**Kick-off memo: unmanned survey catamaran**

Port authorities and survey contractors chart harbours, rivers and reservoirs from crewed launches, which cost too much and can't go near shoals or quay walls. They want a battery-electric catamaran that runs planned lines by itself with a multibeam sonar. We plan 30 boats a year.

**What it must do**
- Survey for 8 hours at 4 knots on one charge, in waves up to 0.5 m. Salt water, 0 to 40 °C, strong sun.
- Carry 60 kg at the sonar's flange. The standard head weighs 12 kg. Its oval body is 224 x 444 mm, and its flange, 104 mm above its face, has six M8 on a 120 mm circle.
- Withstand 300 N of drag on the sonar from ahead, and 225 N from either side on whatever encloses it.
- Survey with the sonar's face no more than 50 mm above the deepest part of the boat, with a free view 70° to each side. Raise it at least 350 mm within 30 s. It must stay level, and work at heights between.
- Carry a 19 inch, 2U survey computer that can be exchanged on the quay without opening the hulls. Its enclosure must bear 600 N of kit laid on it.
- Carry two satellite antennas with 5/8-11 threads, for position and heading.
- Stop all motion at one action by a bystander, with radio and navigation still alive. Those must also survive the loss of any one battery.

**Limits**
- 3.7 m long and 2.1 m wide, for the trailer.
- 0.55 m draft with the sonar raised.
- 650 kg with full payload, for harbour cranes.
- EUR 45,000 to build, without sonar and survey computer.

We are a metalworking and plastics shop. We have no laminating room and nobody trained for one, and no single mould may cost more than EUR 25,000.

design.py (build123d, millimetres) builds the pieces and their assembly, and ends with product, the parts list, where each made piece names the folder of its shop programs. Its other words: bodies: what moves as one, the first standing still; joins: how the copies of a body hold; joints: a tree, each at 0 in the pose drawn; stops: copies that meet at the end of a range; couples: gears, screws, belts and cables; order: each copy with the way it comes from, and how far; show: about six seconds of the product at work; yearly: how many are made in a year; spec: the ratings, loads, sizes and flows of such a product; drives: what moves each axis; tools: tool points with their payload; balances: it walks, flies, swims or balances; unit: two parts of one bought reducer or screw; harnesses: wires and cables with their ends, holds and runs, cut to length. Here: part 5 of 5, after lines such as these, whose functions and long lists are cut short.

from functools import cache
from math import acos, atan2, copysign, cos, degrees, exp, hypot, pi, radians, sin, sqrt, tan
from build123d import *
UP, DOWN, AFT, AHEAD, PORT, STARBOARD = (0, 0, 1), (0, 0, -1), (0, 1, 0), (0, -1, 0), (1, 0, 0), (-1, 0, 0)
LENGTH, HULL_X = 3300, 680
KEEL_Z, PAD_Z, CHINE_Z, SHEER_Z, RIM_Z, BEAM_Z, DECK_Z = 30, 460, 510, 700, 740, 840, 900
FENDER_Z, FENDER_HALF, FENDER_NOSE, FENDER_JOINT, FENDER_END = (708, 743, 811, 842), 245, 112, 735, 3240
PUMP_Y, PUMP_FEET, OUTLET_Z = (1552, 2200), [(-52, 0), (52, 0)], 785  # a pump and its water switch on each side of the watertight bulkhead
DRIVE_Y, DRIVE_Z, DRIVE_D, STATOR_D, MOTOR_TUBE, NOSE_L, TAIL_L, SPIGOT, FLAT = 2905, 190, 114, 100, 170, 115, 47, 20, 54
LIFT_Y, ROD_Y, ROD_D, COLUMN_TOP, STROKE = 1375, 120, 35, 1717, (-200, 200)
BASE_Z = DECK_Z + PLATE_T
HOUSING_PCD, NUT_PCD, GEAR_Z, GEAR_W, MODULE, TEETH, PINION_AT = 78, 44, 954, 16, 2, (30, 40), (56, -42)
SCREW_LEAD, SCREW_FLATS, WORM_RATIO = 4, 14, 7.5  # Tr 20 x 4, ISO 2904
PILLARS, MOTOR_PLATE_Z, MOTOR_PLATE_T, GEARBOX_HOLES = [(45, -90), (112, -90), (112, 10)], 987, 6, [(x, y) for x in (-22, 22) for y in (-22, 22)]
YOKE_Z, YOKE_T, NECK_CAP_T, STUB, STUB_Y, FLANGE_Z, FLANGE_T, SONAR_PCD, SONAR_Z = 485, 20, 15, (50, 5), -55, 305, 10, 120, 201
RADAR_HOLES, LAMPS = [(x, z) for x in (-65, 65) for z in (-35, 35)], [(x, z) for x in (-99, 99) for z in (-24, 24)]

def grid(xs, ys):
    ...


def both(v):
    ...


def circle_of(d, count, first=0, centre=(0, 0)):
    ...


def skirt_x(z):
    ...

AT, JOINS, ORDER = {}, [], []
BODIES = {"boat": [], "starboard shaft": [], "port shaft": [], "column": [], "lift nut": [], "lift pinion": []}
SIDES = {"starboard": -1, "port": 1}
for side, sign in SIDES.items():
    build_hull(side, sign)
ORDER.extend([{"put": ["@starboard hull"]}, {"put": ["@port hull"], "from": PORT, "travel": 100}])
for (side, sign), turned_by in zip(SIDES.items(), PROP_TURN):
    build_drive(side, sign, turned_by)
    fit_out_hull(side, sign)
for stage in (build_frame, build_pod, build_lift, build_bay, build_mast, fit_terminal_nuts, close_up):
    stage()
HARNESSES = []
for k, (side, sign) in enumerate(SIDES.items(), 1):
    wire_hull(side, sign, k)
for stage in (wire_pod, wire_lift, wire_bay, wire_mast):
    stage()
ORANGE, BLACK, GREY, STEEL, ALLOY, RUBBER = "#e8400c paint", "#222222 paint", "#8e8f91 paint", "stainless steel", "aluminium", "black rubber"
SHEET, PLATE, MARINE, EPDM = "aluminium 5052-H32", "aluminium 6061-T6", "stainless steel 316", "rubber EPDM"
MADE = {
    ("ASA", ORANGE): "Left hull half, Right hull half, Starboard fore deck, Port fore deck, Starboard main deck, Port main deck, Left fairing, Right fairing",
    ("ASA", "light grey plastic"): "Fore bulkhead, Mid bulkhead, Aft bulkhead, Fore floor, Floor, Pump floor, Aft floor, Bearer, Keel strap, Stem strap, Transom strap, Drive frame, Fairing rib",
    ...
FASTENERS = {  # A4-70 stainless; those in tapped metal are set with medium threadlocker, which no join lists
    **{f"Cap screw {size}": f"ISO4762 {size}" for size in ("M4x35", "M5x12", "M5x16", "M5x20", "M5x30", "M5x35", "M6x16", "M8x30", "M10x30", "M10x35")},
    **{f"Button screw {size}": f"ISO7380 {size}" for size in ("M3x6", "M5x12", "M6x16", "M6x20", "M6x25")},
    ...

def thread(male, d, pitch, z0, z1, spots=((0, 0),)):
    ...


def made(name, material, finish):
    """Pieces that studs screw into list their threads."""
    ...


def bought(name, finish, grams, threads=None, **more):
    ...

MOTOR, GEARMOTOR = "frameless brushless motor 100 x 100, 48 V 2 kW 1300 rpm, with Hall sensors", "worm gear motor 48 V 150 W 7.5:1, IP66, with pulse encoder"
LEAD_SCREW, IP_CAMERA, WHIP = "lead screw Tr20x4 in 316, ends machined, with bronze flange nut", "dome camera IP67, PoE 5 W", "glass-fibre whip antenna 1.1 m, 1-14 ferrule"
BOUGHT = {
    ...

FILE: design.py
    "Key switch": bought("main key switch 22 mm 60 V 2 A, IP67, 1 NO", "chrome", 55, thread(True, 22, 1, 0, -36)),
    "Tie mount": bought("bonded cable tie mount 20x20", "black plastic", 1, material="PA6"),
    "Button nut": bought("panel nut M22x1", "black plastic", 4, thread(False, 22, 1, 0, 6)),
    "Red lamp": bought("panel LED lamp 8 mm red 12 V 0.2 W, IP67", "#b5524a plastic", 8, thread(True, 8, 0.75, 0, -20)),
    "Green lamp": bought("panel LED lamp 8 mm green 12 V 0.2 W, IP67", "#5fb56a plastic", 8, thread(True, 8, 0.75, 0, -20)),
    "Radar": bought("millimetre-wave obstacle radar 12 V 8 W, IP67, RS485", "#555555 plastic", 570, thread(False, 5, 0.8, 0, 11, RADAR_HOLES)),
    "Lift screw": bought(LEAD_SCREW, STEEL, 2500, thread(True, 12, 1.75, 1 - YOKE_T, -YOKE_T - 20) + thread(False, 8, 1.25, COLUMN_TOP - YOKE_Z, COLUMN_TOP - YOKE_Z - 20)),
    "Lift nut": bought(LEAD_SCREW, "bronze", 330),
    "Lift motor": bought(GEARMOTOR, "#30343a paint", 2100, thread(False, 5, 0.8, 0, 12, GEARBOX_HOLES)),
    "Lift motor shaft": bought(GEARMOTOR, STEEL, 70),
    "Limit switch": bought("inductive limit switch 12 V NPN, block type, 7 mm range, IP68", "#d8b020 plastic", 30),
    "Sonar": bought("multibeam sonar head with sound velocity probe and three subsea sockets, 48 V 60 W", "#1e1e1e plastic", 12000, thread(False, 8, 1.25, FLANGE_Z - SONAR_Z, FLANGE_Z - SONAR_Z - 18, circle_of(SONAR_PCD, 6))),
}

product = {
    "name": "Autonomous hydrographic survey catamaran",
    "yearly": 30,
    "pieces": {
        **{name: made(name, material, finish) for (material, finish), names in MADE.items() for name in names.split(", ")},
        **{name: {"bought": standard, "material": MARINE, "finish": BLACK if name.startswith("Black") else STEEL} for name, standard in FASTENERS.items()},
        **BOUGHT,
    },
    "bodies": BODIES,
    "joins": JOINS,
    "joints": [
        *[{"name": side + " propeller", "type": "hinge", "on": "boat", "moves": side + " shaft", "at": [sign * HULL_X, DRIVE_Y + MOTOR_TUBE / 2, DRIVE_Z], "axis": AHEAD} for side, sign in SIDES.items()],  # right-handed: plus drives ahead
        {"name": "lift", "type": "slide", "on": "boat", "moves": "column", "at": [0, LIFT_Y, BASE_Z], "axis": UP, "range": STROKE},
        {"name": "nut", "type": "hinge", "on": "boat", "moves": "lift nut", "at": [0, LIFT_Y, BASE_Z + 13], "axis": UP},
        {"name": "pinion", "type": "hinge", "on": "boat", "moves": "lift pinion", "at": [PINION_AT[0], LIFT_Y + PINION_AT[1], MOTOR_PLATE_Z], "axis": UP},
    ],
    "stops": [{"joint": "lift", "at": STROKE[0], "between": ["Collar-1", "Guide bush-2"]}, {"joint": "lift", "at": STROKE[1], "between": ["Collar-1", "Guide bush-4"]}],
    "couples": [
        {"follows": "nut", "drive": "lift", "ratio": -360 / SCREW_LEAD, "between": ["Lift nut-1", "Lift screw-1"], "unit": True},
        {"follows": "pinion", "drive": "nut", "ratio": -TEETH[1] / TEETH[0], "between": ["Lift pinion-1", "Lift wheel-1"]},
    ],
    "drives": [
        # 2 kW at 1300 rpm, direct
        *[{"joint": side + " propeller", "by": [f"Stator-{k}", f"Rotor-{k}"], "rated": 14.7, "peak": 28, "speed": 1300 * 6} for k, side in enumerate(SIDES, 1)],
        # 0.48 N m at 3000 rpm through worm (80%), spur stage (97%) and self-locking screw (30%)
        {"joint": "lift", "by": ["Lift motor-1", "Lift motor shaft-1"], "rated": 1700, "peak": 2500, "speed": 3000 / 60 / WORM_RATIO * TEETH[0] / TEETH[1] * SCREW_LEAD},
    ],
    "tools": [{"on": "Sonar flange-1", "at": [0, LIFT_Y + STUB_Y, FLANGE_Z], "payload_kg": 60}],
    "balances": True,  # it floats; ashore it lies in a cradle
    "order": ORDER,
    "harnesses": HARNESSES,
    "show": [
        {"move": {"lift": STROKE[1], "starboard propeller": 720, "port propeller": 720}, "seconds": 1.5, "steady": True},
        {"move": {"lift": STROKE[0], "starboard propeller": 1440, "port propeller": 1440}, "seconds": 2, "steady": True},
        {"move": {"starboard propeller": 2160, "port propeller": 2160}, "seconds": 1.2, "steady": True},
        {"move": {"lift": 0, "starboard propeller": 2880, "port propeller": 1440}, "seconds": 1.3, "steady": True},
    ],
    "spec": {
        "size": [2 * (HULL_X + FENDER_HALF), LENGTH, None], "grams": 534000, "volts": 48, "watts": 1850, "run_hours": 8,  # watts: the estimated mean at survey speed; 8 hours take 82% of the charge
        "flows": [{"of": "water", "bar": 0.5, "bore": 8, "in": [x, y, KEEL_Z + 25], "out": [x - copysign(skirt_x(OUTLET_Z), x), y, OUTLET_Z]} for x, y in grid(both(HULL_X), PUMP_Y)],
        "loads": [*[{"on": f"Propeller-{k}", "newtons": 512, "way": AHEAD} for k in (1, 2)], {"on": "Sonar-1", "newtons": 300, "way": AFT}, {"on": "Bay body-1", "newtons": 600, "way": DOWN},
                  {"on": "Left fairing-1", "newtons": 225, "way": PORT}, {"on": "Right fairing-1", "newtons": 225, "way": STARBOARD}],
    },
}
